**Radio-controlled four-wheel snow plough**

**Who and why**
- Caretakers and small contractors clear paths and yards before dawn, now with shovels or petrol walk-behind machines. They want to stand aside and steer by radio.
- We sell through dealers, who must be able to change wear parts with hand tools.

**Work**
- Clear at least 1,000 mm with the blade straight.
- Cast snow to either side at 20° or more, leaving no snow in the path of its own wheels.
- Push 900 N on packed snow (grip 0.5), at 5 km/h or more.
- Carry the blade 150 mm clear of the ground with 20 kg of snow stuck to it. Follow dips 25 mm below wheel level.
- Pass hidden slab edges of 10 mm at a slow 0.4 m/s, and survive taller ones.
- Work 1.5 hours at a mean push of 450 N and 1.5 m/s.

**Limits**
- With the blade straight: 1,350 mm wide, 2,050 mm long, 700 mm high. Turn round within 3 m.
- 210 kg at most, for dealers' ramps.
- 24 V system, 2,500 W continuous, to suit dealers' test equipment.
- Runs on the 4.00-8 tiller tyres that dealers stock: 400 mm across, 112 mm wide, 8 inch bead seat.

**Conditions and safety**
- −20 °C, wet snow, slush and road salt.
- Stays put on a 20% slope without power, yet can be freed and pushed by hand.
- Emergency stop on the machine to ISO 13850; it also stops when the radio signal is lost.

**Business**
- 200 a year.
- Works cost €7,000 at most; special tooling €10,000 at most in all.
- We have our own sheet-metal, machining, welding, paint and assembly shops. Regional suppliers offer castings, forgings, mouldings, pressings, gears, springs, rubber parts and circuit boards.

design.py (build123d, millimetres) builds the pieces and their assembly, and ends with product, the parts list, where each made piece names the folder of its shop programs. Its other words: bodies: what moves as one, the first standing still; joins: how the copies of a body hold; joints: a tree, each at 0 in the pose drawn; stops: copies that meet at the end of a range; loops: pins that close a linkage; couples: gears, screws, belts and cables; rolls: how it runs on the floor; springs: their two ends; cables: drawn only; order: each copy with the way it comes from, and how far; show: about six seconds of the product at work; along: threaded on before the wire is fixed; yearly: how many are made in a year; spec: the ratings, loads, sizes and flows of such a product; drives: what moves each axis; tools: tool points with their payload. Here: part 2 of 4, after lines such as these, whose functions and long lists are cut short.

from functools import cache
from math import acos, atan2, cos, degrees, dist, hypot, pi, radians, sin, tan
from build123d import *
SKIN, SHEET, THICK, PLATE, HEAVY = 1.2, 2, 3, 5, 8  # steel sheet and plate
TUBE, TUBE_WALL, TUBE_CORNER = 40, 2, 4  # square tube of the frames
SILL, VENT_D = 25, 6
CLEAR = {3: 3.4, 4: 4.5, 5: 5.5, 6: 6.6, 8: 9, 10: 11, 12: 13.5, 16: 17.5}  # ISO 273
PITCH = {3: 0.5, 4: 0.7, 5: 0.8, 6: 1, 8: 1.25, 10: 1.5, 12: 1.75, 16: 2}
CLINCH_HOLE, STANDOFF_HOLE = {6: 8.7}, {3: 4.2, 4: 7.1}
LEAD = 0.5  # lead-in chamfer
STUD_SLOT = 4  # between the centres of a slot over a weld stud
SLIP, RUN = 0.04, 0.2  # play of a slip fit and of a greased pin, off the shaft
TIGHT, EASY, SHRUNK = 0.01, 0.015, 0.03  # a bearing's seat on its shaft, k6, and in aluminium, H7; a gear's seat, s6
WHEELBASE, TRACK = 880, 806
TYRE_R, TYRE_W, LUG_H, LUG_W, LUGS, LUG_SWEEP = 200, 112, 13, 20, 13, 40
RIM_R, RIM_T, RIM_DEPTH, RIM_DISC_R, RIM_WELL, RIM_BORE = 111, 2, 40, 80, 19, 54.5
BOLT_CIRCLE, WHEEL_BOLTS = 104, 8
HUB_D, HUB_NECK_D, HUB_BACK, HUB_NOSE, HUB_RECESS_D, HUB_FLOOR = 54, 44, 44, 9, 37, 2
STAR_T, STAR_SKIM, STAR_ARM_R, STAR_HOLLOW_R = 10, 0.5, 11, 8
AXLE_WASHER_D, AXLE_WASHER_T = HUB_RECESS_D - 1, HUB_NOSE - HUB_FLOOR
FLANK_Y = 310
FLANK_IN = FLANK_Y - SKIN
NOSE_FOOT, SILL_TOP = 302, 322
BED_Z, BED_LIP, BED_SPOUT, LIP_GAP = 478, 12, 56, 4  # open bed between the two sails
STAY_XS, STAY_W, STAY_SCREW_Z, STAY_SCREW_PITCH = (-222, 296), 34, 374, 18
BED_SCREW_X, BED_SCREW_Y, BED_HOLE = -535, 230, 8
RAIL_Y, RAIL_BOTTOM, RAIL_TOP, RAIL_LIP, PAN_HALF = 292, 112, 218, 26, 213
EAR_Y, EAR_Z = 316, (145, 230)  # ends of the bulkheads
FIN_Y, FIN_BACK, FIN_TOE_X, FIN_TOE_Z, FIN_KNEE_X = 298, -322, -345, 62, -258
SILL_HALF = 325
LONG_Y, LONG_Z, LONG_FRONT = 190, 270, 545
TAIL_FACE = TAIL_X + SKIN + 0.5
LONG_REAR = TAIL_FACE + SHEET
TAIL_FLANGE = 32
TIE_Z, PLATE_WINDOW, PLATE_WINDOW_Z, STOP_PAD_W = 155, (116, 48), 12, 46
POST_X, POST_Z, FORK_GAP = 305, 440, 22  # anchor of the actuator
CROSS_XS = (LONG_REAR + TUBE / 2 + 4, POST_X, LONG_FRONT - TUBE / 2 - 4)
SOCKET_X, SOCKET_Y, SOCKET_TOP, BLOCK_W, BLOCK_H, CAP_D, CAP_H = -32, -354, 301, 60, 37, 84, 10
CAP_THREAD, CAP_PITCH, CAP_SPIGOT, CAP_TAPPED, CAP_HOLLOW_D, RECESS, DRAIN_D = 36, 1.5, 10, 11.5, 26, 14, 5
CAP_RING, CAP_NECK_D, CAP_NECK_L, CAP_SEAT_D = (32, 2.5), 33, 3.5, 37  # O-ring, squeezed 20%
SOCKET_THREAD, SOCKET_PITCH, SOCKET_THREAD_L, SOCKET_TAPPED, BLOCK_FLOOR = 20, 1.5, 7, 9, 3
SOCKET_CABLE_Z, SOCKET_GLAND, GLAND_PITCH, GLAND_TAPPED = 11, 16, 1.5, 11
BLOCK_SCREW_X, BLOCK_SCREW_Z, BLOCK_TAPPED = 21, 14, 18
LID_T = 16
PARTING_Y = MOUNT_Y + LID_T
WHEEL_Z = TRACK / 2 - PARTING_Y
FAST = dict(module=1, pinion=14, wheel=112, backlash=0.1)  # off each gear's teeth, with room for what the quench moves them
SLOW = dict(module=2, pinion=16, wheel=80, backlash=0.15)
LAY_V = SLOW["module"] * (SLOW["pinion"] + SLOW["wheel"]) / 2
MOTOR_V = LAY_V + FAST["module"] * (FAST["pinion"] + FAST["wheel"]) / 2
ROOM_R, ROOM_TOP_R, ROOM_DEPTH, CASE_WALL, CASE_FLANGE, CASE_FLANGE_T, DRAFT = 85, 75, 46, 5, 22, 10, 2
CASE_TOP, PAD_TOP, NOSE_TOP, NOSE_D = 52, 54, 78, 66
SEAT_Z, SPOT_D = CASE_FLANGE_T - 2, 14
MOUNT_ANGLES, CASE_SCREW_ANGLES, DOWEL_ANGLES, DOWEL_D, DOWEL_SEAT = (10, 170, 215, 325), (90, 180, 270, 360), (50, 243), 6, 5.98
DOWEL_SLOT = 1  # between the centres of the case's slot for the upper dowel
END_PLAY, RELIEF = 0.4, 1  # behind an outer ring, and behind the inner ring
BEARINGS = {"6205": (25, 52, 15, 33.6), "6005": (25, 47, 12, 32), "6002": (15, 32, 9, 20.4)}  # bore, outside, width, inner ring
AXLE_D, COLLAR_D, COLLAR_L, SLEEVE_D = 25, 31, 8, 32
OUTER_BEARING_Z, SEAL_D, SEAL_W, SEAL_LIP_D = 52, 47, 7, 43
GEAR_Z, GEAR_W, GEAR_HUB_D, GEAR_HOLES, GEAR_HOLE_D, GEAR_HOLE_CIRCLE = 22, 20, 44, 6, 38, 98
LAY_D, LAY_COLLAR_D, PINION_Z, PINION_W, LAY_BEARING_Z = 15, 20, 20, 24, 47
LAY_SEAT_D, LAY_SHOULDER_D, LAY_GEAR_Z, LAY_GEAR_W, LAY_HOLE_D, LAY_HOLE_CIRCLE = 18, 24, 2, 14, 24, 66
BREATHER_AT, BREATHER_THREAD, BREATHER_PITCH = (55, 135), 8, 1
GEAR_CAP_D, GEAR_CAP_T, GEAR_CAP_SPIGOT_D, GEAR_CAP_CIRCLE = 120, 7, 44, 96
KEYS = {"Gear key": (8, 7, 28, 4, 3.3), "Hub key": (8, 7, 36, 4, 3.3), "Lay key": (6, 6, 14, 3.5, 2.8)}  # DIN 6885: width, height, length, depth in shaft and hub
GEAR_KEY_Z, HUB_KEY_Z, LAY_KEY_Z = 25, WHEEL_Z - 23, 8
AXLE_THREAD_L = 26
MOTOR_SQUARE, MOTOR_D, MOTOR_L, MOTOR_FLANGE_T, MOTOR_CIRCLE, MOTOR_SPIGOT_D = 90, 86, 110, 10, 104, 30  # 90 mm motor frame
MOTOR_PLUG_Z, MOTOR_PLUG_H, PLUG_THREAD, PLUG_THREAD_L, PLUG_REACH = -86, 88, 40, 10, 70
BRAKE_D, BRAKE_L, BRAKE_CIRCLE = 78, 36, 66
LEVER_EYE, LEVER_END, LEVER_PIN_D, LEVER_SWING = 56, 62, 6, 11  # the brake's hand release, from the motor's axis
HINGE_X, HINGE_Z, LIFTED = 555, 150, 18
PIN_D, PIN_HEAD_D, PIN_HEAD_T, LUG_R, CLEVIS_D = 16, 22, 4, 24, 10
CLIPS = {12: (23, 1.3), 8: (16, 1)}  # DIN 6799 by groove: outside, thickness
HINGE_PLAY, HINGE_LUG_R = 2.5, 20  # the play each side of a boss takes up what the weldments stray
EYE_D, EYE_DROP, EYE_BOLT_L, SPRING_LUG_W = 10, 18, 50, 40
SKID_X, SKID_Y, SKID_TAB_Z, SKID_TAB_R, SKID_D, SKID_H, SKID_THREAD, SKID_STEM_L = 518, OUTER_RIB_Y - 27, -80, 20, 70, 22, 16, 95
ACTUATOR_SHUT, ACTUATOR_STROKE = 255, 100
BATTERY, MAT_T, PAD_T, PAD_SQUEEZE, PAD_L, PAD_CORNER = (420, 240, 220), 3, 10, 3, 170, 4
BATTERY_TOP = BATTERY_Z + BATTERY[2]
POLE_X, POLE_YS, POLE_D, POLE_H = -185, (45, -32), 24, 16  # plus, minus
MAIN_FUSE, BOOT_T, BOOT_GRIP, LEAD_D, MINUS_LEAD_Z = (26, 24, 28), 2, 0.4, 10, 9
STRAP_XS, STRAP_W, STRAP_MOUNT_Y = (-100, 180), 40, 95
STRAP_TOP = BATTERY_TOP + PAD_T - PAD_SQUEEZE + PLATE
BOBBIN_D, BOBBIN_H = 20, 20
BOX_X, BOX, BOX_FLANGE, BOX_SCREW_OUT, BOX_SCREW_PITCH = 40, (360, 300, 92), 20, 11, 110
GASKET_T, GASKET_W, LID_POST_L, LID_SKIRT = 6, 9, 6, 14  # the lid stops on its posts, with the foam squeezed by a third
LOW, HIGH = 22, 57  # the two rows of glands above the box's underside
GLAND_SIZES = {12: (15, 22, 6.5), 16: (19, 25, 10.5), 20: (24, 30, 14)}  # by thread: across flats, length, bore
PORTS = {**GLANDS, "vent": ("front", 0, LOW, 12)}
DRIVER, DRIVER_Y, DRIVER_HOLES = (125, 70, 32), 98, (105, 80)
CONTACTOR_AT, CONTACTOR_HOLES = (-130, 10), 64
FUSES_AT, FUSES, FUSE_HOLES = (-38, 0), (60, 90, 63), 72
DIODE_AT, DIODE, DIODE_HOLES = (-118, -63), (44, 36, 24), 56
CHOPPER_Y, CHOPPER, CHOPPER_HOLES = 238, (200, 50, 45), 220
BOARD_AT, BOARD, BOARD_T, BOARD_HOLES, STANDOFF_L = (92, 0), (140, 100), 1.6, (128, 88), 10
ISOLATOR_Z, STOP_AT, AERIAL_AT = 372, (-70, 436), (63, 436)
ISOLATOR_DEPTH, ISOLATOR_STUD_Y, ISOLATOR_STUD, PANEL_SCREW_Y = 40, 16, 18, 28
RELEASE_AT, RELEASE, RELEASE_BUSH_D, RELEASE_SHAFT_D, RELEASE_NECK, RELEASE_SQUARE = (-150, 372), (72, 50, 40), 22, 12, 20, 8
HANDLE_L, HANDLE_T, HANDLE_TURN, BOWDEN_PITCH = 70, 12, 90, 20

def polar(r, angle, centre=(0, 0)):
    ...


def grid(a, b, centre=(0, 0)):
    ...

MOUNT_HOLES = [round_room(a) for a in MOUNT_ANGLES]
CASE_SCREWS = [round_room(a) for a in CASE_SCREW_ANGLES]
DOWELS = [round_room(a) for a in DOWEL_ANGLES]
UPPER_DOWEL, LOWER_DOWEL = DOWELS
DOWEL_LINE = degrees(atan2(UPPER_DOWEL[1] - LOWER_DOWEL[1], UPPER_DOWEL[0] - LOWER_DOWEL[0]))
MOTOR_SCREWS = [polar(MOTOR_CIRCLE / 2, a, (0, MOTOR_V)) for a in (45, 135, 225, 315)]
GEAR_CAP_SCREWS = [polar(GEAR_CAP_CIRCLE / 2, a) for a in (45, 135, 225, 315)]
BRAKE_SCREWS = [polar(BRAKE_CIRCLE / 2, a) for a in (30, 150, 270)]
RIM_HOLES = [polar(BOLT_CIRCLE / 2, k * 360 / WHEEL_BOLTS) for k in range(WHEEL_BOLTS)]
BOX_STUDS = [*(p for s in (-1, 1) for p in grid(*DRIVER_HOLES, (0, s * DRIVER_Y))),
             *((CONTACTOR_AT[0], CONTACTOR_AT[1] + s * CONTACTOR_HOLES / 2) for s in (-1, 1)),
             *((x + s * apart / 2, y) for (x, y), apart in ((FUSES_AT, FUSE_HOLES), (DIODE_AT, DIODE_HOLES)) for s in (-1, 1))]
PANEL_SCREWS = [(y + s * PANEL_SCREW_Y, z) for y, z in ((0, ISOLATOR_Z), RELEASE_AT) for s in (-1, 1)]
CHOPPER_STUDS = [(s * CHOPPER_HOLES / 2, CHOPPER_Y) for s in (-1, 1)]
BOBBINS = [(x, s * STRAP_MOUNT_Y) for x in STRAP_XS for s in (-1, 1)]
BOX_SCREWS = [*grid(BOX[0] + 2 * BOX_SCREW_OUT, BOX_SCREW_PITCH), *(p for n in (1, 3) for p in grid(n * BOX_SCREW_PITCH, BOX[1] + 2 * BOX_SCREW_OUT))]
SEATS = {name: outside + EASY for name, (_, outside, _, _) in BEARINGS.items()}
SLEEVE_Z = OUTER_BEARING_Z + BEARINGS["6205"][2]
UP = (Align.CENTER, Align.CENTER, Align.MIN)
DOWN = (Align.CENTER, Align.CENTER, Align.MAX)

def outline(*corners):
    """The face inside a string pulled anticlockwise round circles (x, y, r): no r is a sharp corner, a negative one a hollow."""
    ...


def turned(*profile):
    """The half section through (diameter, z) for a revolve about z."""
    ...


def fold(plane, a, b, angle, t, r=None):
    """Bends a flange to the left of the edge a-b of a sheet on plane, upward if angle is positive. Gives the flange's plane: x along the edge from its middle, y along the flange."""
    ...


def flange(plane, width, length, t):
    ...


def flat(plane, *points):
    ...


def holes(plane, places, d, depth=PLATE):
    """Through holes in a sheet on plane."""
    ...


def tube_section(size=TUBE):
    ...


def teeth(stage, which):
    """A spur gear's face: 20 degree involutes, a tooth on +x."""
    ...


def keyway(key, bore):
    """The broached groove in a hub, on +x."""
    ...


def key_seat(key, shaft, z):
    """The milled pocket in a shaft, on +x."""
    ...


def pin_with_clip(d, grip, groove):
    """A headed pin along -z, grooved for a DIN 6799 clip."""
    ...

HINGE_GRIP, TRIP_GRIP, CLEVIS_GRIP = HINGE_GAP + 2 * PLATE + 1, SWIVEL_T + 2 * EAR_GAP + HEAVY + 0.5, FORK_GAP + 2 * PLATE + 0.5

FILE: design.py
def make_hinge_pin():
    return pin_with_clip(PIN_D, HINGE_GRIP, 12)


def make_trip_pin():
    return pin_with_clip(PIN_D, TRIP_GRIP, 12)


def make_clevis_pin():
    return pin_with_clip(CLEVIS_D, CLEVIS_GRIP, 8)


ROD_D, BARREL_END = 20, ACTUATOR_SHUT - 36


def make_actuator_case():
    """Along x from its rear eye; the motor lies above the barrel."""
    with BuildPart() as case:
        with BuildSketch(Plane.YZ.offset(32)):
            add(outline((0, 0, 21), (0, 42, 22)))
        extrude(amount=42)
        with BuildSketch(Plane.YZ.offset(74)):
            Circle(16)
        extrude(amount=BARREL_END - 74)
        with BuildSketch(Plane.YZ.offset(74)):
            with Locations((0, 42)):
                Circle(20)
        extrude(amount=80)
        with BuildSketch(Plane.XZ):
            add(outline((0, 0, 11), (32, -11), (32, 11)))
            Circle(CLEVIS_D / 2, mode=Mode.SUBTRACT)
        extrude(amount=(FORK_GAP - 1) / 2, both=True)
        with BuildSketch(Plane.YZ.offset(76)):
            Circle((ROD_D + RUN) / 2)
        extrude(amount=BARREL_END - 76, mode=Mode.SUBTRACT)
    return case.part


def make_actuator_rod():
    """Along -x from its eye."""
    with BuildPart() as rod:
        with BuildSketch(Plane.YZ.offset(12)):
            Circle(ROD_D / 2)
        extrude(amount=76 - ACTUATOR_SHUT - 12)
        with BuildSketch(Plane.XZ):
            Circle(CLEVIS_D / 2)
        extrude(amount=ROD_D, both=True, mode=Mode.SUBTRACT)
    return rod.part


# ---- Frame, MIG welded in a jig
def make_long_tube():
    with BuildPart() as tube:
        extrude(tube_section(), LONG_FRONT - LONG_REAR)
    return tube.part


def vented_tube(half):
    with BuildPart() as tube:
        extrude(tube_section(), half, both=True)
        with BuildSketch(Plane.XZ):  # vent, on the underside
            Circle(VENT_D / 2)
        extrude(amount=TUBE, mode=Mode.SUBTRACT)
    return tube.part


def make_cross_tube():
    return vented_tube(LONG_Y - TUBE / 2)


def make_tie_tube():
    return vented_tube(LONG_Y + TUBE / 2)  # holds the feet of two drive plates against the wheels' load


def make_stop_pad():
    """Closes a long tube in front, and stands out inward for the push arm's horn. Origin on the tube's axis"""
    with BuildPart() as pad:
        with BuildSketch():
            with Locations((TUBE / 2 - TUBE_WALL - STOP_PAD_W / 2, 0)):
                RectangleRounded(STOP_PAD_W, TUBE, TUBE_CORNER - TUBE_WALL)
            Circle(VENT_D / 2, mode=Mode.SUBTRACT)
        extrude(amount=PLATE)
    return pad.part


def make_sill():
    with BuildPart() as sill:
        extrude(tube_section(SILL), SILL_HALF, both=True)
    return sill.part


HINGE_ON_PLATE = (HINGE_X - WHEELBASE / 2, HINGE_Z - TYRE_R)


def make_drive_plate():
    """Origin on the axle. Its ear carries the lift hinge in front, and is a lashing eye at the rear"""
    top_front, top_rear, low_rear, _ = MOUNT_HOLES
    notch, under_motor = MOTOR_SQUARE / 2 + 6, MOTOR_V - LEVER_END - 3
    with BuildPart() as plate:
        with BuildSketch():
            add(outline((*top_rear, 14), (*low_rear, 14), (*HINGE_ON_PLATE, LUG_R), (*top_front, 14)))
            add(outline((-notch + 10, under_motor + 10, 10), (notch - 10, under_motor + 10, 10), (notch, MOTOR_V), (-notch, MOTOR_V)), mode=Mode.SUBTRACT)
            with Locations((0, PLATE_WINDOW_Z)):
                RectangleRounded(*PLATE_WINDOW, 20, mode=Mode.SUBTRACT)
            with Locations(*MOUNT_HOLES):
                Circle(CLEAR[8] / 2, mode=Mode.SUBTRACT)
            with Locations(HINGE_ON_PLATE):
                Circle(PIN_D / 2, mode=Mode.SUBTRACT)
        extrude(amount=PLATE)
    return plate.part


def make_hinge_lug():
    """Origin on the lift hinge. It hangs from the front cross tube: two are the crank's fork, and one makes a fork with each drive plate"""
    rear, top = CROSS_XS[-1] - TUBE / 2 - HINGE_X, LONG_Z - TUBE / 2 - HINGE_Z
    with BuildPart() as lug:
        with BuildSketch():
            add(outline((0, 0, HINGE_LUG_R), (rear + TUBE - TUBE_CORNER, top), (rear, top), (rear, top + 30), (rear - 12, top + 30), (rear - 12, top)))
            Circle(PIN_D / 2, mode=Mode.SUBTRACT)
        extrude(amount=PLATE)
    return lug.part


def make_actuator_post():
    """Origin on the actuator's eye"""
    foot, half = LONG_Z + TUBE / 2 - POST_Z, TUBE / 2 + 0.2
    with BuildPart() as post:
        with BuildSketch():
            add(outline((0, 0, 15), (-half - 12, foot), (-half - 12, foot - 30), (-half, foot - 30), (-half, foot), (half, foot), (half, foot - 30), (half + 12, foot - 30), (half + 12, foot)))
            Circle(CLEVIS_D / 2, mode=Mode.SUBTRACT)
        extrude(amount=PLATE)
    return post.part


def make_bulkhead():
    under, horn = LONG_Z - TUBE / 2, SILL_TOP - SILL
    half = [(FIN_Y + PLATE + 4, RAIL_BOTTOM - 2), (FIN_Y + PLATE + 4, EAR_Z[0] - 8), (EAR_Y, EAR_Z[0]), (EAR_Y, EAR_Z[1]), (FLANK_Y - 10, EAR_Z[1] + 10), (FLANK_Y - 6, horn), (FLANK_Y - 44, horn), (FLANK_Y - 70, under)]
    with BuildPart() as bulkhead:
        with BuildSketch():
            Polygon(*half, *[(-y, z) for y, z in half[::-1]], align=None)
            with Locations(*[(y, 186) for y in (-190, 0, 190)]):
                RectangleRounded(140, 70, 20, mode=Mode.SUBTRACT)
        extrude(amount=THICK)
    return bulkhead.part


def make_pan():
    """The belly pan, whose sides are the rails between the wheels. Origin: the middle of its underside."""
    floor = RAIL_Y - 2 * SHEET
    with BuildPart() as pan:
        with BuildSketch():
            Rectangle(2 * PAN_HALF, 2 * floor)
            with Locations(*grid(2 * PAN_HALF - 60, 2 * floor - 80)):  # drains
                Circle(6, mode=Mode.SUBTRACT)
            with Locations(*CHOPPER_STUDS):
                Circle(6 / 2, mode=Mode.SUBTRACT)
        extrude(amount=SHEET)
        for s in (-1, 1):
            rail, height = fold(Plane.XY, (-s * PAN_HALF, s * floor), (s * PAN_HALF, s * floor), 90, SHEET), RAIL_TOP - RAIL_BOTTOM - 4 * SHEET
            flange(rail, 2 * PAN_HALF, height, SHEET)
            flange(fold(rail, (-PAN_HALF, height), (PAN_HALF, height), 90, SHEET), 2 * PAN_HALF, RAIL_LIP - 2 * SHEET, SHEET)
    return pan.part


def make_guard_fin():
    """Keeps ice off the rear gear case."""
    root = -PAN_HALF - THICK
    with BuildPart() as fin:
        with BuildSketch():
            add(outline((root, RAIL_BOTTOM + 4), (root, EAR_Z[1] - 4), (FIN_BACK + 20, EAR_Z[1] - 24, 20), (FIN_BACK - 10, RAIL_BOTTOM + 6, -10), (FIN_TOE_X - 14, FIN_TOE_Z, 10),
                        (FIN_TOE_X + 14, FIN_TOE_Z - 2, 10), (FIN_KNEE_X + 6, RAIL_BOTTOM - 10, -14)))
        extrude(amount=PLATE)
    return fin.part


def make_tail_plate():
    """Carries the switches and the brakes' release; x across, y up, z forward"""
    half, top, low = FLANK_IN - 1.5, BED_Z - 2 * SHEET, LONG_Z - TUBE / 2 - 4
    with BuildPart() as plate:
        with BuildSketch():
            side = [(LONG_Y + TUBE / 2 - 1, low), (LONG_Y + TUBE / 2 - 1, SILL_TOP), (half, SILL_TOP), (half, top)]
            Polygon(*side, *[(-y, z) for y, z in side[::-1]], align=None)
            with Locations(STOP_AT):  # IEC 60947-5-1 hole
                Circle(22.5 / 2, mode=Mode.SUBTRACT)
            with Locations(AERIAL_AT):
                Circle(12.5 / 2, mode=Mode.SUBTRACT)
            with Locations((0, ISOLATOR_Z)):
                Circle(32 / 2, mode=Mode.SUBTRACT)
            with Locations(RELEASE_AT):
                Circle((RELEASE_BUSH_D + 1) / 2, mode=Mode.SUBTRACT)
            with Locations(*PANEL_SCREWS):
                Circle(CLEAR[6] / 2, mode=Mode.SUBTRACT)
        extrude(amount=SHEET)
        shelf = fold(Plane.XY, (-half, top), (half, top), 90, SHEET)
        flange(shelf, 2 * half, TAIL_FLANGE, SHEET)
        holes(shelf, [(s * BED_SCREW_Y, BED_SCREW_X - TAIL_FACE - 2 * SHEET) for s in (-1, 1)], CLINCH_HOLE[6], SHEET)
    return plate.part


def make_cover_stay():
    """Origin on the stud in the sill; the slot takes up what the two weldments stray."""
    rise = STAY_SCREW_Z - SILL_TOP + SILL / 2
    with BuildPart() as stay:
        with BuildSketch():
            add(outline((0, 0, 11), (STAY_W / 2 - 7, rise + 3, 9), (7 - STAY_W / 2, rise + 3, 9)))
            SlotCenterToCenter(STUD_SLOT, CLEAR[6], rotation=90, mode=Mode.SUBTRACT)
            with Locations((-STAY_SCREW_PITCH / 2, rise), (STAY_SCREW_PITCH / 2, rise)):
                Circle(CLEAR[6] / 2, mode=Mode.SUBTRACT)
        extrude(amount=THICK)
    return stay.part


# ---- Charging socket on the right rail: origin under the middle of its block
def make_socket_arm():
    tip, root = -BLOCK_W / 2 + PLATE, -LONG_Y - TUBE / 2 - SOCKET_Y
    plane = Plane.XY.offset(-2 * PLATE)
    with BuildPart() as arm:
        with BuildSketch(plane):
            Polygon((-BLOCK_W / 2, tip), (BLOCK_W / 2, tip), (BLOCK_W / 2, root), (-BLOCK_W / 2, root), align=None)
        extrude(amount=PLATE)
        end = fold(plane, (BLOCK_W / 2, tip), (-BLOCK_W / 2, tip), 90, PLATE)
        with BuildSketch(end):
            add(outline((-BLOCK_W / 2, 0), (BLOCK_W / 2, 0), (BLOCK_W / 2 - 6, BLOCK_SCREW_Z + 6, 6), (6 - BLOCK_W / 2, BLOCK_SCREW_Z + 6, 6)))
            with Locations((-BLOCK_SCREW_X, BLOCK_SCREW_Z), (BLOCK_SCREW_X, BLOCK_SCREW_Z)):
                Circle(CLEAR[6] / 2, mode=Mode.SUBTRACT)
        extrude(amount=PLATE)
    return arm.part


def make_socket_post():
    with BuildPart() as post:  # stands on the rail's lip, under the arm
        with BuildSketch():
            Rectangle(BLOCK_W - 2 * PLATE, SOCKET_TOP - BLOCK_H - 2 * PLATE - RAIL_TOP, align=(Align.CENTER, Align.MIN))
        extrude(amount=PLATE)
    return post.part


def make_socket_block():
    well = BLOCK_H - RECESS
    with BuildPart() as block:
        with BuildSketch():
            RectangleRounded(BLOCK_W, BLOCK_W, 4)
        extrude(amount=BLOCK_H)
        with Locations((0, 0, well)):  # M20 x 1.5 for the socket, and under it a closed room for its leads
            Cylinder(SOCKET_THREAD / 2, SOCKET_TAPPED, align=DOWN, mode=Mode.SUBTRACT)
            Cylinder((SOCKET_THREAD - SOCKET_PITCH) / 2, well - BLOCK_FLOOR, align=DOWN, mode=Mode.SUBTRACT)
        with Locations((0, 0, BLOCK_H)):  # M36 x 1.5 for the cap, and the seat of its O-ring
            Cylinder(CAP_THREAD / 2, CAP_TAPPED, align=DOWN, mode=Mode.SUBTRACT)
            Cylinder((CAP_THREAD - CAP_PITCH) / 2, RECESS, align=DOWN, mode=Mode.SUBTRACT)
            Cylinder(CAP_SEAT_D / 2, CAP_NECK_L, align=DOWN, mode=Mode.SUBTRACT)
            Cone(CAP_SEAT_D / 2, CAP_SEAT_D / 2 + LEAD, LEAD, align=DOWN, mode=Mode.SUBTRACT)
        with Locations(*[Plane((s * BLOCK_SCREW_X, -BLOCK_W / 2, BLOCK_SCREW_Z), z_dir=(0, 1, 0)) for s in (-1, 1)]):
            Cylinder(6 / 2, BLOCK_TAPPED, align=UP, mode=Mode.SUBTRACT)
            Cylinder((6 - PITCH[6]) / 2, BLOCK_TAPPED + 2 * PITCH[6], align=UP, mode=Mode.SUBTRACT)
        with Locations(Plane((0, BLOCK_W / 2, SOCKET_CABLE_Z), z_dir=(0, -1, 0))):  # M16 x 1.5 for the cable's gland
            Cylinder(SOCKET_GLAND / 2, GLAND_TAPPED, align=UP, mode=Mode.SUBTRACT)
            Cylinder((SOCKET_GLAND - GLAND_PITCH) / 2, BLOCK_W / 2, align=UP, mode=Mode.SUBTRACT)
        with Locations(Plane((0, BLOCK_W / 2, well + DRAIN_D / 2), z_dir=(0, -1, 0))):  # drains the well toward the frame
            Cylinder(DRAIN_D / 2, (BLOCK_W - CAP_HOLLOW_D) / 2, align=UP, mode=Mode.SUBTRACT)
    return block.part


def make_socket_cap():
    with BuildPart() as cap:
        revolve(turned((0, CAP_H), (CAP_D - 4, CAP_H), (CAP_D, CAP_H - 2), (CAP_D, 1), (CAP_D - 2, 0), (CAP_NECK_D, 0), (CAP_NECK_D, -CAP_NECK_L), (CAP_THREAD, -CAP_NECK_L),
                       (CAP_THREAD, 1 - CAP_SPIGOT), (CAP_THREAD - 2, -CAP_SPIGOT), (CAP_HOLLOW_D, -CAP_SPIGOT), (CAP_HOLLOW_D, 0), (0, 0)), Axis.Z)
    return cap.part


def make_cap_ring():
    bore, cord = CAP_RING
    with BuildPart() as seal:
        Torus((bore + cord) / 2, cord / 2)
    return seal.part


def make_charging_socket():
    """z = 0 under its flange. Its sleeves lie sunk in the insulator; the leads are soldered to its cups before it is screwed in"""
    with BuildPart() as socket:
        revolve(turned((0, -SOCKET_THREAD_L), (SOCKET_THREAD, -SOCKET_THREAD_L), (SOCKET_THREAD, 0), (25, 0), (25, 2), (18, 2), (18, RECESS - 1), (0, RECESS - 1)), Axis.Z)
        with Locations((0, 0, RECESS - 1)), PolarLocations(4.5, 3, 90):
            Cylinder(1.3, 10, align=DOWN, mode=Mode.SUBTRACT)
        with Locations((0, -9, RECESS - 1)):  # its key
            Box(3, 3, 9, align=DOWN, mode=Mode.SUBTRACT)
        with Locations((0, 0, -SOCKET_THREAD_L)), PolarLocations(4.5, 3, 90):
            Cylinder(1.7, 4, align=DOWN)
    return socket.part


# ---- Gear unit: two spur stages, 8:1 and 5:1, in grease
def room_outline(out):
    return outline((0, 0, ROOM_R + out), (0, LAY_V, ROOM_TOP_R + out))


def case_outside(stock=0):
    """The gear case as cast, with stock on the faces that are milled."""
    slope = tan(radians(DRAFT))
    with BuildPart() as case:
        extrude(room_outline(CASE_FLANGE + stock * slope).moved(Pos(0, 0, -stock)), CASE_FLANGE_T + stock, taper=DRAFT)
        extrude(room_outline(CASE_WALL), CASE_TOP, taper=DRAFT)
        fillet(case.faces().sort_by(Axis.Z)[-1].edges(), CASE_WALL + 3)
        fillet(case.faces().filter_by(Plane.XY).sort_by(Axis.Z)[1].inner_wires().edges(), 3)
        with Locations((0, LAY_V, CASE_TOP - 1)):
            Cone(GEAR_CAP_D / 2 + 3 * slope, GEAR_CAP_D / 2 - stock * slope, PAD_TOP - CASE_TOP + 1 + stock, align=UP)
        with Locations((0, 0, CASE_TOP - 1)):
            Cone(NOSE_D / 2 + (NOSE_TOP - CASE_TOP + 1) * slope, NOSE_D / 2 - stock * slope, NOSE_TOP - CASE_TOP + 1 + stock, align=UP)
    return case.part


def case_room(stock=0):
    with BuildPart(mode=Mode.PRIVATE) as room:
        extrude(room_outline(stock * tan(radians(DRAFT))).moved(Pos(0, 0, -stock)), ROOM_DEPTH + stock, taper=DRAFT)
        fillet(room.faces().sort_by(Axis.Z)[-1].edges(), 3)
    return room.part


def dowel_slot():
    """The lower dowel places the case on its lid. The upper one only clocks it, in a slot that points at the lower, so that their distance may stray"""
    with BuildSketch(mode=Mode.PRIVATE) as slot:
        with Locations(UPPER_DOWEL):
            SlotCenterToCenter(DOWEL_SLOT, DOWEL_D, rotation=DOWEL_LINE)
    return slot.sketch


def make_gear_case():
    seat = SEATS["6205"]
    with BuildPart() as case:
        add(case_outside())
        add(case_room(), mode=Mode.SUBTRACT)
        revolve(turned((0, ROOM_DEPTH - 1), (seat + 2 + 2 * LEAD, ROOM_DEPTH - 1), (seat, ROOM_DEPTH + LEAD), (seat, SLEEVE_Z), (SEAL_LIP_D, SLEEVE_Z), (SEAL_LIP_D, NOSE_TOP - SEAL_W),
                       (SEAL_D, NOSE_TOP - SEAL_W), (SEAL_D, NOSE_TOP - LEAD), (SEAL_D + 2 * LEAD, NOSE_TOP), (0, NOSE_TOP)), Axis.Z, mode=Mode.SUBTRACT)
        floor = Plane.XY.offset(ROOM_DEPTH)
        holes(floor, [(0, LAY_V)], GEAR_CAP_SPIGOT_D, PAD_TOP - ROOM_DEPTH)
        holes(floor, [(x, y + LAY_V) for x, y in GEAR_CAP_SCREWS], 5, PAD_TOP - ROOM_DEPTH)
        holes(Plane.XY, MOUNT_HOLES, CLEAR[8], CASE_FLANGE_T)
        holes(Plane.XY, CASE_SCREWS, CLEAR[6], CASE_FLANGE_T)
        holes(Plane.XY, [LOWER_DOWEL], DOWEL_D, CASE_FLANGE_T)
        extrude(dowel_slot(), CASE_FLANGE_T, mode=Mode.SUBTRACT)
        holes(Plane.XY.offset(SEAT_Z), MOUNT_HOLES + CASE_SCREWS, SPOT_D, CASE_TOP)
    return case.part


def lid_outline():
    return outline((0, 0, ROOM_R + CASE_FLANGE), (0, LAY_V, ROOM_TOP_R + CASE_FLANGE), (*MOTOR_SCREWS[0], 10), (*MOTOR_SCREWS[1], 10), (0, LAY_V, ROOM_TOP_R + CASE_FLANGE))


def make_gear_lid():
    with BuildPart() as lid:
        extrude(lid_outline(), -LID_T)
        for v, name in ((0, "6005"), (LAY_V, "6002")):
            seat, depth = SEATS[name], BEARINGS[name][2] + END_PLAY
            revolve(turned((0, 0), (0, -depth - RELIEF), (seat - 6, -depth - RELIEF), (seat - 6, -depth), (seat, -depth), (seat, -LEAD), (seat + 2 * LEAD, 0)).moved(Pos(0, v)), Axis((0, v, 0), (0, 0, 1)), mode=Mode.SUBTRACT)
        back = Plane.XY.offset(-LID_T)
        for places, d in (([(0, MOTOR_V)], MOTOR_SPIGOT_D), (MOUNT_HOLES, CLEAR[8]), (CASE_SCREWS + MOTOR_SCREWS, 6), (DOWELS, DOWEL_SEAT), ([BREATHER_AT], BREATHER_THREAD)):
            holes(back, places, d, LID_T)
    return lid.part


def make_gear_cap():
    """The bright round cover in the wheel arch; it carries the layshaft's outer bearing."""
    seat, width = SEATS["6002"], BEARINGS["6002"][2]
    spigot, floor, top = GEAR_CAP_SPIGOT_D - SLIP, LAY_BEARING_Z + width, PAD_TOP + GEAR_CAP_T
    with BuildPart() as cap:
        revolve(turned((0, top), (GEAR_CAP_D - 6, top), (GEAR_CAP_D, top - 3), (GEAR_CAP_D, PAD_TOP), (spigot, PAD_TOP), (spigot, LAY_BEARING_Z + LEAD), (spigot - 2 * LEAD, LAY_BEARING_Z),
                       (seat + 2 * LEAD, LAY_BEARING_Z), (seat, LAY_BEARING_Z + LEAD), (seat, floor), (seat - 6, floor), (seat - 6, floor + RELIEF), (0, floor + RELIEF)), Axis.Z)
        holes(Plane.XY.offset(PAD_TOP), GEAR_CAP_SCREWS, CLEAR[5], GEAR_CAP_T)
    return cap.part


AXLE_END = WHEEL_Z


def make_axle():
    inner, seat, slip = -BEARINGS["6005"][2], AXLE_D + TIGHT, AXLE_D - SLIP
    with BuildPart() as axle:
        revolve(turned((0, inner), (seat - 2, inner), (seat, inner + 1), (seat, 0), (COLLAR_D, 0), (COLLAR_D, COLLAR_L), (seat, COLLAR_L), (seat, SLEEVE_Z), (slip, SLEEVE_Z + 1),
                       (slip, AXLE_END - 1), (slip - 2, AXLE_END), (0, AXLE_END)), Axis.Z)
        with Locations((0, 0, AXLE_END)):  # M10 for the hub's bolt
            Cylinder(10 / 2, AXLE_THREAD_L, align=DOWN, mode=Mode.SUBTRACT)
            Cylinder((10 - PITCH[10]) / 2, AXLE_THREAD_L + 2 * PITCH[10], align=DOWN, mode=Mode.SUBTRACT)
        key_seat("Gear key", AXLE_D, GEAR_KEY_Z)
        key_seat("Hub key", AXLE_D, HUB_KEY_Z)
    return axle.part


def make_axle_gear():
    top = GEAR_Z + GEAR_W
    with BuildPart() as gear:
        extrude(teeth(SLOW, "wheel").moved(Pos(0, 0, GEAR_Z)), GEAR_W, dir=(0, 0, 1))
        revolve(turned((0, COLLAR_L), (GEAR_HUB_D - 2, COLLAR_L), (GEAR_HUB_D, COLLAR_L + 1), (GEAR_HUB_D, GEAR_Z), (0, GEAR_Z)), Axis.Z)
        revolve(bore_with_lead(AXLE_D, COLLAR_L, top), Axis.Z, mode=Mode.SUBTRACT)
        extrude(keyway("Gear key", AXLE_D), top, mode=Mode.SUBTRACT)
        holes(Plane.XY.offset(GEAR_Z), lightening(GEAR_HOLE_CIRCLE), GEAR_HOLE_D, GEAR_W)
    return gear.part


def bore_with_lead(d, start, end):
    return turned((0, start), (d + 2 * LEAD, start), (d, start + LEAD), (d, end - LEAD), (d + 2 * LEAD, end), (0, end))


def lightening(circle):
    return [polar(circle / 2, (k + 0.5) * 360 / GEAR_HOLES) for k in range(GEAR_HOLES)]


def make_lay_gear():
    top = LAY_GEAR_Z + LAY_GEAR_W
    with BuildPart() as gear:
        extrude(teeth(FAST, "wheel").moved(Pos(0, 0, LAY_GEAR_Z)), LAY_GEAR_W, dir=(0, 0, 1))
        revolve(bore_with_lead(LAY_SEAT_D, LAY_GEAR_Z, top), Axis.Z, mode=Mode.SUBTRACT)
        extrude(keyway("Lay key", LAY_SEAT_D), top, mode=Mode.SUBTRACT)
        holes(Plane.XY.offset(LAY_GEAR_Z), lightening(LAY_HOLE_CIRCLE), LAY_HOLE_D, LAY_GEAR_W)
    return gear.part


def make_layshaft():
    width = BEARINGS["6002"][2]
    low, high, shoulder, d, seat = -width, LAY_BEARING_Z + width, LAY_GEAR_Z + LAY_GEAR_W, LAY_D + TIGHT, LAY_SEAT_D + SHRUNK
    with BuildPart() as shaft:
        revolve(turned((0, low), (d - 2, low), (d, low + 1), (d, 0), (seat - LEAD, 0), (seat, LEAD), (seat, shoulder), (LAY_SHOULDER_D, shoulder), (LAY_SHOULDER_D, PINION_Z),
                       (LAY_COLLAR_D, PINION_Z), (LAY_COLLAR_D, LAY_BEARING_Z), (d, LAY_BEARING_Z), (d, high - 1), (d - 2, high), (0, high)), Axis.Z)
        extrude(teeth(SLOW, "pinion").moved(Pos(0, 0, PINION_Z)), PINION_W, dir=(0, 0, 1))
        key_seat("Lay key", LAY_SEAT_D, LAY_KEY_Z)
    return shaft.part


def make_breather():
    with BuildPart() as plug:  # its hole is also the grease gun's
        hexagon(11, 4)
        Cylinder(5, 9, align=UP)
        shank(BREATHER_THREAD, 8)
    return plug.part


def sleeve(length):
    with BuildPart() as ring:
        revolve(turned((AXLE_D + 2 * LEAD, 0), (SLEEVE_D - 2 * LEAD, 0), (SLEEVE_D, 2 * LEAD), (SLEEVE_D, length - 2 * LEAD), (SLEEVE_D - 2 * LEAD, length), (AXLE_D + 2 * LEAD, length),
                       (AXLE_D + 0.1, length - LEAD), (AXLE_D + 0.1, LEAD)), Axis.Z)
    return ring.part


def make_gear_spacer():
    return sleeve(OUTER_BEARING_Z - GEAR_Z - GEAR_W)


def make_seal_sleeve():
    return sleeve(WHEEL_Z - HUB_BACK - SLEEVE_Z)


HUB_SHOULDER = STAR_SKIM - RIM_T

def make_hub():
    """z = 0 in the wheel's middle plane."""
    with BuildPart() as hub:
        revolve(turned((AXLE_D + 2 * LEAD, -HUB_BACK), (HUB_NECK_D - 2, -HUB_BACK), (HUB_NECK_D, 1 - HUB_BACK), (HUB_NECK_D, HUB_SHOULDER), (HUB_D, HUB_SHOULDER), (HUB_D, HUB_NOSE - 1.5),
                       (HUB_D - 3, HUB_NOSE), (HUB_RECESS_D, HUB_NOSE), (HUB_RECESS_D, HUB_FLOOR), (AXLE_D, HUB_FLOOR), (AXLE_D, LEAD - HUB_BACK)), Axis.Z)
        extrude(keyway("Hub key", AXLE_D), HUB_BACK, both=True, mode=Mode.SUBTRACT)
    return hub.part


def hub_star_blank():
    hollows = [(*polar(BOLT_CIRCLE / 2 + 3, (k + 0.5) * 360 / WHEEL_BOLTS), -STAR_HOLLOW_R) for k in range(WHEEL_BOLTS)]
    with BuildPart() as blank:
        with BuildSketch():
            add(outline(*[c for tip, hollow in zip(RIM_HOLES, hollows) for c in ((*tip, STAR_ARM_R), hollow)]))
            Circle((HUB_NECK_D + RUN) / 2, mode=Mode.SUBTRACT)
        extrude(amount=STAR_T)
    return blank.part


def make_hub_star():
    with BuildPart() as star:  # the wheel's face is skimmed round the hub after welding
        add(hub_star_blank())
        with BuildSketch(Plane.XY.offset(STAR_T)):
            Circle(BOLT_CIRCLE)
            Circle((HUB_D + RUN) / 2, mode=Mode.SUBTRACT)
        extrude(amount=-STAR_SKIM, mode=Mode.SUBTRACT)
        holes(Plane.XY, RIM_HOLES, 8, STAR_T)
    return star.part


def make_axle_washer():
    """Bridges the hub's bore, so that the axle's bolt clamps hub, sleeves, bearing and gear with its full 25 kN."""
    d, t = AXLE_WASHER_D, AXLE_WASHER_T
    with BuildPart() as washer:
        revolve(turned((CLEAR[10], 0), (d - 2 * LEAD, 0), (d, LEAD), (d, t - LEAD), (d - 2 * LEAD, t), (CLEAR[10], t)), Axis.Z)
    return washer.part


def make_motor():
    """Stator, case and Hall board; z = 0 on the flange's face"""
    with BuildPart() as motor:
        with BuildSketch():
            RectangleRounded(MOTOR_SQUARE, MOTOR_SQUARE, 8)
            with Locations(*[(x, y - MOTOR_V) for x, y in MOTOR_SCREWS]):
                Circle(CLEAR[6] / 2, mode=Mode.SUBTRACT)
        extrude(amount=-MOTOR_FLANGE_T)
        Cylinder(MOTOR_D / 2, MOTOR_L, align=DOWN)
        Cylinder((MOTOR_SPIGOT_D - SLIP) / 2, 3, align=UP)
        with BuildSketch(Plane.XZ.offset(-MOTOR_D / 2 + 8)):  # socket for power, Hall and brake leads
            with Locations((0, MOTOR_PLUG_Z)):
                RectangleRounded(PLUG_THREAD + 4, PLUG_THREAD + 4, 4)
        extrude(amount=-14)
        with Locations(Plane((0, MOTOR_D / 2 + 6, MOTOR_PLUG_Z), z_dir=(0, 1, 0))):
            Cylinder(PLUG_THREAD / 2, PLUG_THREAD_L, align=UP)
        revolve(turned((0, 3), (17.2, 3), (17.2, -14), (45, -14), (45, -92), (12.2, -92), (12.2, -MOTOR_L), (0, -MOTOR_L)), Axis.Z, mode=Mode.SUBTRACT)
        holes(Plane.XY.offset(-MOTOR_L), BRAKE_SCREWS, 4, 12)
    return motor.part


def make_rotor():
    """Its shaft is cut as the first pinion, and has a hexagon at the rear for the brake"""
    with BuildPart() as rotor:
        revolve(turned((0, LID_T), (17, LID_T), (17, -14.2), (44, -14.2), (44, -91.8), (12, -91.8), (12, -MOTOR_L - 2), (0, -MOTOR_L - 2)), Axis.Z)
        extrude(teeth(FAST, "pinion").moved(Pos(0, 0, LID_T)), LAY_GEAR_W + 2 * LAY_GEAR_Z, dir=(0, 0, 1))
        with BuildSketch(Plane.XY.offset(-MOTOR_L - 2)):
            RegularPolygon(5, 6, major_radius=False)
        extrude(amount=-12)
    return rotor.part


def make_brake():
    """z = 0 on the motor's rear face"""
    with BuildPart() as brake:
        revolve(turned((14, 0), (BRAKE_D, 0), (BRAKE_D, 1 - BRAKE_L), (BRAKE_D - 2, -BRAKE_L), (0, -BRAKE_L), (0, -16), (14, -16), (14, -11.2), (57, -11.2), (57, -4.8), (14, -4.8)), Axis.Z)
        holes(Plane.XY.offset(-BRAKE_L), BRAKE_SCREWS, CLEAR[4], BRAKE_L)
        with Locations(*[Plane((s * (BRAKE_D / 2 - 7), 0, -BRAKE_L / 2), z_dir=(s, 0, 0)) for s in (-1, 1)]):  # for the lever's trunnions
            Cylinder((LEVER_PIN_D + RUN) / 2, 7, align=UP, mode=Mode.SUBTRACT)
    return brake.part


def make_brake_lever():
    """The brake's own hand release, a stirrup on two trunnions; origin between them. Drawn away from the motor, it lifts the armature off the disc"""
    inner, outer, w = BRAKE_D / 2 + 3, BRAKE_D / 2 + 6, LEVER_PIN_D + 4
    with BuildPart() as lever:
        with BuildSketch():
            Circle(outer)
            Circle(inner, mode=Mode.SUBTRACT)
            split(bisect_by=Plane.XZ.offset(-w / 2))
        extrude(amount=w / 2, both=True)
        with BuildSketch():
            add(outline((0, -LEVER_EYE, LEVER_END - LEVER_EYE), (w, -inner - 1), (-w, -inner - 1)))
            with Locations((0, -LEVER_EYE)):
                Circle(1.5, mode=Mode.SUBTRACT)
        extrude(amount=THICK / 2, both=True)
        with Locations(*[Plane((s * (inner + 1), 0, 0), z_dir=(-s, 0, 0)) for s in (-1, 1)]):
            Cylinder(LEVER_PIN_D / 2, w + 0.8, align=UP)
    return lever.part


def make_brake_disc():
    with BuildPart() as disc:
        with BuildSketch(Plane.XY.offset(-11)):
            Circle(28)
            RegularPolygon(5.02, 6, major_radius=False, mode=Mode.SUBTRACT)
        extrude(amount=6)
    return disc.part


PLUG_RISE = MOTOR_PLUG_H - MOTOR_D / 2 - 6


def make_motor_plug():
    """Keyed M40 angle plug with its coupling nut: z up from its socket, the cable toward +x"""
    with BuildPart() as plug:
        revolve(turned((PLUG_THREAD, 0), (48, 0), (48, 16), (40, 18), (40, PLUG_RISE + 16), (32, PLUG_RISE + 20), (0, PLUG_RISE + 20), (0, PLUG_THREAD_L + 1), (PLUG_THREAD, PLUG_THREAD_L + 1)), Axis.Z)
        with BuildSketch(Plane.YZ):
            with Locations((0, PLUG_RISE)):
                Circle(15)
        extrude(amount=PLUG_REACH)
    return plug.part


# ---- Battery and electronics box
def make_battery():
    with BuildPart() as battery:
        with BuildSketch():
            RectangleRounded(*BATTERY[:2], 12)
        extrude(amount=BATTERY[2])
        fillet(battery.faces().sort_by(Axis.Z)[-1].edges(), 4)
        with Locations(*[(POLE_X, y, BATTERY[2]) for y in POLE_YS]):
            Cylinder(POLE_D / 2, POLE_H, align=UP)
            Cylinder(8 / 2, POLE_H, align=UP, mode=Mode.SUBTRACT)
    return battery.part


def make_main_fuse():
    with BuildPart() as fuse:
        with BuildSketch():
            RectangleRounded(*MAIN_FUSE[:2], 3)
            Circle(CLEAR[8] / 2, mode=Mode.SUBTRACT)
        extrude(amount=MAIN_FUSE[2])
    return fuse.part


def snout(at, way, d):
    """The neck by which a boot is threaded on its lead."""
    with Locations(Plane(at, z_dir=way)):
        Cylinder(d / 2 + BOOT_T, 8, align=UP)
    with Locations(Plane(at, z_dir=way).offset(-BOOT_T - 2)):
        Cylinder(d / 2, BOOT_T + 10, align=UP, mode=Mode.SUBTRACT)


def make_plus_boot():
    """Covers pole, fuse and bolt; z = 0 on the battery."""
    length, width, room = MAIN_FUSE[0] - BOOT_GRIP, MAIN_FUSE[1] - BOOT_GRIP, POLE_H + MAIN_FUSE[2] + 6
    with BuildPart() as boot:
        with BuildSketch():
            RectangleRounded(length + 2 * BOOT_T, width + 2 * BOOT_T, 3 + BOOT_T)
        extrude(amount=room + BOOT_T)
        with BuildSketch():
            RectangleRounded(length, width, 3)
        extrude(amount=room, mode=Mode.SUBTRACT)
        snout((-length / 2 - 1, 0, ISOLATOR_Z - BATTERY_TOP), (-1, 0, 0), LEAD_D)
        snout((0, -width / 2 - 1, ISOLATOR_Z - BATTERY_TOP), (0, -1, 0), LEAD_D / 2)
    return boot.part


def make_minus_boot():
    bore, room = POLE_D - BOOT_GRIP, POLE_H + 6
    with BuildPart() as boot:
        revolve(turned((bore, 0), (bore + 2 * BOOT_T, 0), (bore + 2 * BOOT_T, room), (bore, room + BOOT_T), (0, room + BOOT_T), (0, room), (bore, room)), Axis.Z)
        snout((-bore / 2, 0, MINUS_LEAD_Z), (-1, 0, 0), LEAD_D)
    return boot.part


def make_stud_boot():
    """z = 0 on the isolator's back."""
    bore, end, neck = ISOLATOR_STUD - BOOT_GRIP, ISOLATOR_STUD + 0.5, LEAD_D + 2 * BOOT_T
    with BuildPart() as boot:
        revolve(turned((bore, 0), (bore + 2 * BOOT_T, 0), (bore + 2 * BOOT_T, end + BOOT_T), (neck, end + 6), (neck, end + 12), (LEAD_D, end + 12), (LEAD_D, end), (bore, end)), Axis.Z)
    return boot.part


def make_battery_mat():
    with BuildPart() as mat:
        with BuildSketch():
            RectangleRounded(*BATTERY[:2], 12)
            RectangleRounded(BATTERY[0] - 100, BATTERY[1] - 100, 12, mode=Mode.SUBTRACT)
        extrude(amount=MAT_T)
    return mat.part


def make_strap_pad():
    with BuildPart() as pad:
        with BuildSketch():
            RectangleRounded(STRAP_W, PAD_L, PAD_CORNER)
        extrude(amount=PAD_T)
    return pad.part


def make_battery_strap():
    """A hat section from tube to tube; z = 0 under its top."""
    top = BATTERY[1] / 2 + 1 - PLATE
    leg = STRAP_TOP - LONG_Z - TUBE / 2 - 4 * PLATE
    foot = LONG_Y + 14 - top - 3 * PLATE
    with BuildPart() as strap:
        with BuildSketch():
            Rectangle(STRAP_W, 2 * top)
            with Locations((0, -STRAP_MOUNT_Y), (0, STRAP_MOUNT_Y)):
                Circle(CLEAR[6] / 2, mode=Mode.SUBTRACT)
        extrude(amount=PLATE)
        for s in (-1, 1):
            side = fold(Plane.XY, (-s * STRAP_W / 2, s * top), (s * STRAP_W / 2, s * top), -90, PLATE)
            flange(side, STRAP_W, leg, PLATE)
            sole = fold(side, (-STRAP_W / 2, leg), (STRAP_W / 2, leg), 90, PLATE)
            flange(sole, STRAP_W, foot, PLATE)
            with BuildSketch(sole), Locations((0, foot - 14)):  # takes up what the bends stray
                SlotCenterToCenter(STUD_SLOT, CLEAR[6], rotation=90)
            extrude(amount=PLATE, dir=sole.z_dir, mode=Mode.SUBTRACT)
    return strap.part


def make_bobbin():
    with BuildPart() as bobbin:
        Cylinder(BOBBIN_D / 2, BOBBIN_H, align=UP)
        for z in (0, BOBBIN_H - 9):
            holes(Plane.XY.offset(z), [(0, 0)], 6, 9)
    return bobbin.part


WALLS = {"rear": (-1, 0), "front": (1, 0), "right": (0, -1), "left": (0, 1)}


def gland_place(name):
    """On the box's outer face, z outward."""
    wall, along, height, _ = PORTS[name]
    i, j = WALLS[wall]
    return Plane((i * BOX[0] / 2 + abs(j) * along, j * BOX[1] / 2 + abs(i) * along, height), x_dir=(0, 0, 1), z_dir=(i, j, 0))


def ports(wall, plane):
    """The holes for one wall's glands."""
    for name, (side, _, _, d) in PORTS.items():
        if side == wall:
            holes(plane, flat(plane, gland_place(name).origin), d + RUN, SHEET)


def make_box():
    """Floor and sides; origin in the middle of its underside. Each hole in the floor is shut by a clinched stud or a blind standoff."""
    half, length = BOX[1] / 2 - 2 * SHEET, BOX[0]
    with BuildPart() as box:
        with BuildSketch():
            Rectangle(length, 2 * half)
        extrude(amount=SHEET)
        holes(Plane.XY, BOX_STUDS, 4, SHEET)
        holes(Plane.XY, grid(*BOARD_HOLES, BOARD_AT), STANDOFF_HOLE[3], SHEET)
        holes(Plane.XY, [(x - BOX_X, y) for x, y in BOBBINS], 6, SHEET)
        for name, s in (("right", -1), ("left", 1)):
            wall = fold(Plane.XY, (-s * length / 2, s * half), (s * length / 2, s * half), 90, SHEET)
            flange(wall, length, BOX[2] - 3 * SHEET, SHEET)
            ports(name, wall)
    return box.part


def box_end(name):
    """Fills one end of the box, and is welded all round."""
    half, way = BOX[1] / 2 - SHEET, WALLS[name][0]
    plane = Plane((way * (BOX[0] / 2 - SHEET), 0, 0), x_dir=(0, way, 0), z_dir=(way, 0, 0))
    with BuildPart() as end:
        with BuildSketch(plane):
            add(outline((SHEET - half, 2 * SHEET, SHEET), (half - SHEET, 2 * SHEET, SHEET), (half, BOX[2] - SHEET), (-half, BOX[2] - SHEET)))
        extrude(amount=SHEET)
        ports(name, plane)
    return end.part


def make_box_front():
    return box_end("front")


def make_box_rear():
    return box_end("rear")


BOX_MOUTH, BOX_RIM = [size - 2 * SHEET for size in BOX[:2]], [size + 2 * BOX_FLANGE for size in BOX[:2]]


def make_box_rim():
    with BuildPart() as rim:  # one unbroken land for the gasket; the lid's posts stand outside it
        with BuildSketch():
            RectangleRounded(*BOX_RIM, 8)
            RectangleRounded(*BOX_MOUTH, 3, mode=Mode.SUBTRACT)
            with Locations(*BOX_SCREWS):
                Circle(STANDOFF_HOLE[4] / 2, mode=Mode.SUBTRACT)
        extrude(amount=SHEET)
    return rim.part


def make_box_gasket():
    with BuildPart() as gasket:
        with BuildSketch():
            RectangleRounded(*[size + 2 * GASKET_W for size in BOX_MOUTH], 3 + GASKET_W)
            RectangleRounded(*BOX_MOUTH, 3, mode=Mode.SUBTRACT)
        extrude(amount=GASKET_T)
    return gasket.part


def make_box_lid():
    half, width = BOX_RIM[0] / 2 + 1, BOX_RIM[1]
    with BuildPart() as lid:
        with BuildSketch():
            Rectangle(2 * half, width)
            with Locations(*BOX_SCREWS):
                Circle(CLEAR[4] / 2, mode=Mode.SUBTRACT)
        extrude(amount=SHEET)
        for s in (-1, 1):
            flange(fold(Plane.XY, (s * half, s * width / 2), (s * half, -s * width / 2), -90, SHEET), width, LID_SKIRT - 2 * SHEET, SHEET)
    return lid.part


def make_vent():
    with BuildPart() as vent:
        hexagon(17, 4)
        revolve(turned((0, -8), (12, -8), (12, 4), (16, 4), (14, 7), (0, 7)), Axis.Z)
    return vent.part


def make_standoff():
    with BuildPart() as standoff:
        revolve(turned((0, 0), (STANDOFF_HOLE[3], 0), (STANDOFF_HOLE[3], STANDOFF_L), (3, STANDOFF_L), (3, STANDOFF_L - 6), (0, STANDOFF_L - 6)), Axis.Z)
    return standoff.part


def make_driver():
    with BuildPart() as driver:
        with BuildSketch():
            RectangleRounded(DRIVER[0], DRIVER_HOLES[1] + 10, 4)
            with Locations(*grid(*DRIVER_HOLES)):
                Circle(CLEAR[4] / 2, mode=Mode.SUBTRACT)
        extrude(amount=THICK)
        Box(DRIVER[0], DRIVER[1] - 4, DRIVER[2], align=UP)
        with Locations((-DRIVER[0] / 2, 0, LOW - SHEET), (DRIVER[0] / 2, 0, LOW - SHEET)):  # a keyed plug for each motor
            Box(30, 30, 18)
        with Locations((-38, 0, DRIVER[2])):  # supply terminals
            Box(40, 20, 20, align=UP)
        with Locations((45, 0, DRIVER[2])):  # signal plug
            Box(14, 10, 20, align=UP)
    return driver.part


def make_contactor():
    with BuildPart() as contactor:
        with BuildSketch():
            SlotCenterToCenter(CONTACTOR_HOLES, 14, rotation=90)
            with Locations((0, -CONTACTOR_HOLES / 2), (0, CONTACTOR_HOLES / 2)):
                Circle(CLEAR[4] / 2, mode=Mode.SUBTRACT)
        extrude(amount=THICK)
        Cylinder(25, HIGH - SHEET - 9, align=UP)
        with Locations((-14, 0, 0), (14, 0, 0)):
            Cylinder(7, HIGH - SHEET + 8, align=UP)
    return contactor.part


def eared(size, apart, screw):
    """A closed unit with an ear at each end."""
    with BuildPart() as unit:
        with BuildSketch():
            SlotCenterToCenter(apart, 3 * screw)
            with Locations((-apart / 2, 0), (apart / 2, 0)):
                Circle(CLEAR[screw] / 2, mode=Mode.SUBTRACT)
        extrude(amount=THICK)
        with BuildSketch():
            RectangleRounded(*size[:2], 4)
        extrude(amount=size[2])
    return unit.part


def make_fuse_block():
    return eared(FUSES, FUSE_HOLES, 4)


def make_charge_diode():
    return eared(DIODE, DIODE_HOLES, 4)


def make_chopper():
    return eared(CHOPPER, CHOPPER_HOLES, 6)


def make_receiver():
    with BuildPart() as receiver:
        Box(42, 26, LOW + 4, align=UP)
    return receiver.part


def make_control_board():
    with BuildPart() as board:
        with BuildSketch():
            RectangleRounded(*BOARD, 3)
            with Locations(*grid(*BOARD_HOLES)):
                Circle(3.2 / 2, mode=Mode.SUBTRACT)
        extrude(amount=BOARD_T)
    return board.part


def make_stop_button():
    """z = 0 on the panel's outer face."""
    with BuildPart() as button:
        revolve(turned((0, -46), (20, -46), (20, -12), (22, -12), (22, 0), (30, 0), (30, 10), (20, 10), (20, 18), (40, 20), (40, 27), (30, 32), (0, 33)), Axis.Z)
    return button.part


def make_isolator():
    """z = 0 on the panel's inner face, the knob toward +z."""
    with BuildPart() as isolator:
        with BuildSketch():
            RectangleRounded(72, 56, 8)
        extrude(amount=-ISOLATOR_DEPTH)
        Cylinder(31 / 2, 20, align=UP)
        with Locations((0, 0, 20)):
            Box(10, 28, 14, align=UP)
        with Locations(*[(s * ISOLATOR_STUD_Y, 0, -ISOLATOR_DEPTH) for s in (-1, 1)]):
            Cylinder(ISOLATOR_STUD / 2, ISOLATOR_STUD, align=DOWN)
        holes(Plane.XY.offset(-14), [(-PANEL_SCREW_Y, 0), (PANEL_SCREW_Y, 0)], 6, 14)
    return isolator.part


def make_release_case():
    """z = 0 on the panel's inner face, the handle toward -z. Its cam draws both Bowden cables, and a spring inside turns it back when the handle is let go."""
    with BuildPart() as case:
        with BuildSketch():
            RectangleRounded(*RELEASE[:2], 8)
        extrude(amount=RELEASE[2])
        Cylinder(RELEASE_BUSH_D / 2, 10, align=DOWN)
        revolve(turned((0, -10), (RELEASE_SHAFT_D + RUN, -10), (RELEASE_SHAFT_D + RUN, 14.8), (30 + RUN, 14.8), (30 + RUN, 25.2), (0, 25.2)), Axis.Z, mode=Mode.SUBTRACT)
        holes(Plane.XY, [(-PANEL_SCREW_Y, 0), (PANEL_SCREW_Y, 0)], 6, 14)
    return case.part


def make_release_cam():
    with BuildPart() as cam:
        revolve(turned((0, -RELEASE_NECK), (RELEASE_SHAFT_D, -RELEASE_NECK), (RELEASE_SHAFT_D, 15), (30, 15), (30, 25), (0, 25)), Axis.Z)
        with Locations((0, 0, -RELEASE_NECK)):
            Box(RELEASE_SQUARE, RELEASE_SQUARE, HANDLE_T - LEAD, align=DOWN)
        holes(Plane.XY.offset(-RELEASE_NECK - HANDLE_T), [(0, 0)], 4, HANDLE_T)
    return cam.part


def make_release_handle():
    """Hangs down while the brakes are on."""
    with BuildPart() as handle:
        with BuildSketch(Plane.XY.offset(-RELEASE_NECK)):
            add(outline((0, 0, 12), (0, -HANDLE_L, 8)))
            Circle(CLEAR[4] / 2, mode=Mode.SUBTRACT)
        extrude(amount=-HANDLE_T - 2)
        with Locations((0, 0, -RELEASE_NECK)):
            Box(RELEASE_SQUARE + SLIP, RELEASE_SQUARE + SLIP, HANDLE_T, align=DOWN, mode=Mode.SUBTRACT)
    return handle.part


def make_aerial():
    with BuildPart() as aerial:
        revolve(turned((0, -12), (12, -12), (12, 0), (48, 0), (46, 12), (38, 16), (0, 16)), Axis.Z)
    return aerial.part


# ---- Standard parts
ACROSS_FLATS = {3: 5.5, 4: 7, 6: 10, 8: 13, 10: 16, 12: 18, 16: 24}


def shank(d, length):
    end = min(0.6, 0.12 * d)
    revolve(turned((0, 0), (0, -length), (d - 2 * end, -length), (d, end - length), (d, 0)), Axis.Z)


def hexagon(across, height, z=0, mode=Mode.ADD):
    with BuildSketch(Plane.XY.offset(z), mode=Mode.PRIVATE) as face:
        RegularPolygon(across / 2, 6, major_radius=False)
    extrude(face.sketch, height, mode=mode)


@cache
def cap_screw(d, length):
    head = {4: 7, 5: 8.5, 6: 10, 8: 13, 10: 16}[d]
    with BuildPart() as screw:  # ISO 4762
        revolve(turned((0, 0), (head, 0), (head, 0.9 * d), (0.9 * head, d), (0, d)), Axis.Z)
        shank(d, length)
        hexagon({4: 3, 5: 4, 6: 5, 8: 6, 10: 8}[d], d, 0.45 * d, Mode.SUBTRACT)
    return screw.part


@cache
def button_screw(d, length):
    head, height = {3: 5.7, 4: 7.6, 6: 10.5, 10: 17.5}[d], 0.55 * d
    with BuildPart() as screw:  # ISO 7380
        revolve(turned((0, 0), (head, 0), (head, 0.15 * height), (0.9 * head, 0.4 * height), (0.7 * head, 0.75 * height), (0.75 * d + 0.4, height), (0, height)), Axis.Z)
        shank(d, length)
        hexagon(0.6 * d, height, 0.4 * height, Mode.SUBTRACT)
    return screw.part


@cache
def hex_bolt(d, length):
    with BuildPart() as bolt:  # ISO 4017
        hexagon(ACROSS_FLATS[d], {6: 4, 8: 5.3, 10: 6.4, 12: 7.5}[d])
        shank(d, length)
    return bolt.part


@cache
def nut(d, height, across=None):
    with BuildPart() as part:
        hexagon(across or ACROSS_FLATS[d], height)
        Cylinder(d / 2, height, align=UP, mode=Mode.SUBTRACT)
    return part.part


@cache
def lock_nut(d):
    body, height = {4: (3.2, 5), 6: (5.2, 7), 8: (6.8, 9.2), 10: (8.4, 11.4), 12: (10.8, 14.4)}[d]
    with BuildPart() as part:  # ISO 7040
        hexagon(ACROSS_FLATS[d], body)
        with Locations((0, 0, body)):
            Cone(0.47 * ACROSS_FLATS[d], 0.4 * ACROSS_FLATS[d], height - body, align=UP)
        Cylinder(d / 2, height, align=UP, mode=Mode.SUBTRACT)
    return part.part


@cache
def ring(bore, outside, height):
    with BuildPart() as part:
        revolve(turned((bore, 0), (outside, 0), (outside, height), (bore, height)), Axis.Z)
    return part.part


@cache
def rod(d, length):
    with BuildPart() as part:
        revolve(turned((0, 0), (d, 0), (d, length - 0.1 * d), (0.8 * d, length), (0, length)), Axis.Z)
    return part.part


@cache
def clinch_nut(d):
    body, height = {6: (11, 4)}[d]
    with BuildPart() as part:
        revolve(turned((d, -0.9), (CLINCH_HOLE[d], -0.9), (CLINCH_HOLE[d], 0), (body, 0), (body, height), (d, height)), Axis.Z)
    return part.part


@cache
def e_clip(groove):
    outside, t = CLIPS[groove]
    with BuildPart() as clip:  # DIN 6799, open toward +x
        with BuildSketch():
            Circle(outside / 2)
            Circle(groove / 2, mode=Mode.SUBTRACT)
            Polygon((0, -0.42 * groove), (0.3 * groove, -0.42 * groove), (outside, -0.7 * groove), (outside, 0.7 * groove), (0.3 * groove, 0.42 * groove), (0, 0.42 * groove), align=None, mode=Mode.SUBTRACT)
        extrude(amount=t)
    return clip.part


@cache
def key(name):
    width, height, length, _, _ = KEYS[name]
    with BuildPart() as part:
        with BuildSketch(Plane((0, 0, 0), x_dir=(0, 0, 1), z_dir=(1, 0, 0))):
            SlotOverall(length, width)
        extrude(amount=height)
    return part.part


@cache
def gland(d):
    across, nose, cable = GLAND_SIZES[d]
    with BuildPart() as part:
        hexagon(across, 3.5)
        revolve(turned((0, -8), (d, -8), (d, 5.5), (1.11 * across, 5.5), (1.11 * across, nose - 6), (0.8 * across, nose), (0, nose)), Axis.Z)
        holes(Plane.XY.offset(-8), [(0, 0)], cable, nose + 8)
    return part.part


def make_skid_stem():
    with BuildPart() as stem:
        shank(SKID_THREAD, SKID_STEM_L)
    return stem.part


def make_eye_bolt():
    """DIN 444 LB, threaded up to its eye: origin in the eye."""
    with BuildPart() as bolt:
        with BuildSketch(Plane.XZ):
            Circle(EYE_D)
        extrude(amount=6, both=True)
        shank(10, EYE_BOLT_L)
        with BuildSketch(Plane.XZ):
            Circle(EYE_D / 2)
        extrude(amount=6, both=True, mode=Mode.SUBTRACT)
    return bolt.part


def make_shaft_seal():
    with BuildPart() as seal:  # DIN 3760 AS
        revolve(turned((SEAL_D, 0), (SEAL_D, SEAL_W), (SLEEVE_D, SEAL_W), (SLEEVE_D, SEAL_W - 1), (SLEEVE_D + 2, SEAL_W - 2.5), (SLEEVE_D, 1.5), (SLEEVE_D + 3, 1), (SLEEVE_D + 5, SEAL_W - 2), (SEAL_D - 4, SEAL_W - 2), (SEAL_D - 4, 0)), Axis.Z)
    return seal.part


# ---- Places
CORNERS = {"front right": (1, -1), "front left": (1, 1), "rear right": (-1, -1), "rear left": (-1, 1)}
SIDES = (-1, 1)
X, Y, Z = Vector(1, 0, 0), Vector(0, 1, 0), Vector(0, 0, 1)


def facing(at, way, x_dir=None):
    return Plane(at, x_dir=x_dir, z_dir=way).location


def upright(y, way=1, t=PLATE):
    """A plate drawn in x and z, with its middle at y; way = -1 turns it end for end."""
    return facing((0, y + way * t / 2, 0), (0, -way, 0), (way, 0, 0))


def each(frames, places, z=0):
    return [frame * Pos(*place, z) for frame in frames for place in places]


FLIP = Rot(180, 0, 0)
UNITS = [facing((i * WHEELBASE / 2, j * PARTING_Y, TYRE_R), (0, j, 0), (-j, 0, 0)) for i, j in CORNERS.values()]
AXLES = [unit * Rot(0, 0, 180 / SLOW["wheel"]) for unit in UNITS]
LAYS = [unit * Pos(0, LAY_V) for unit in UNITS]
MOTORS = [unit * Pos(0, MOTOR_V, -LID_T) for unit in UNITS]
WHEELS = [axle * Pos(0, 0, WHEEL_Z) for axle in AXLES]
MOTOR_PLUGS = [facing((motor * Pos(0, MOTOR_D / 2 + 6, MOTOR_PLUG_Z)).position, Z, (-i, 0, 0)) for motor, (i, _) in zip(MOTORS, CORNERS.values())]
LEVERS = each(MOTORS, [(0, 0)], -MOTOR_L - BRAKE_L / 2)
PLOUGH = Pos(HINGE_X, 0, HINGE_Z) * Rot(0, -LIFTED, 0)
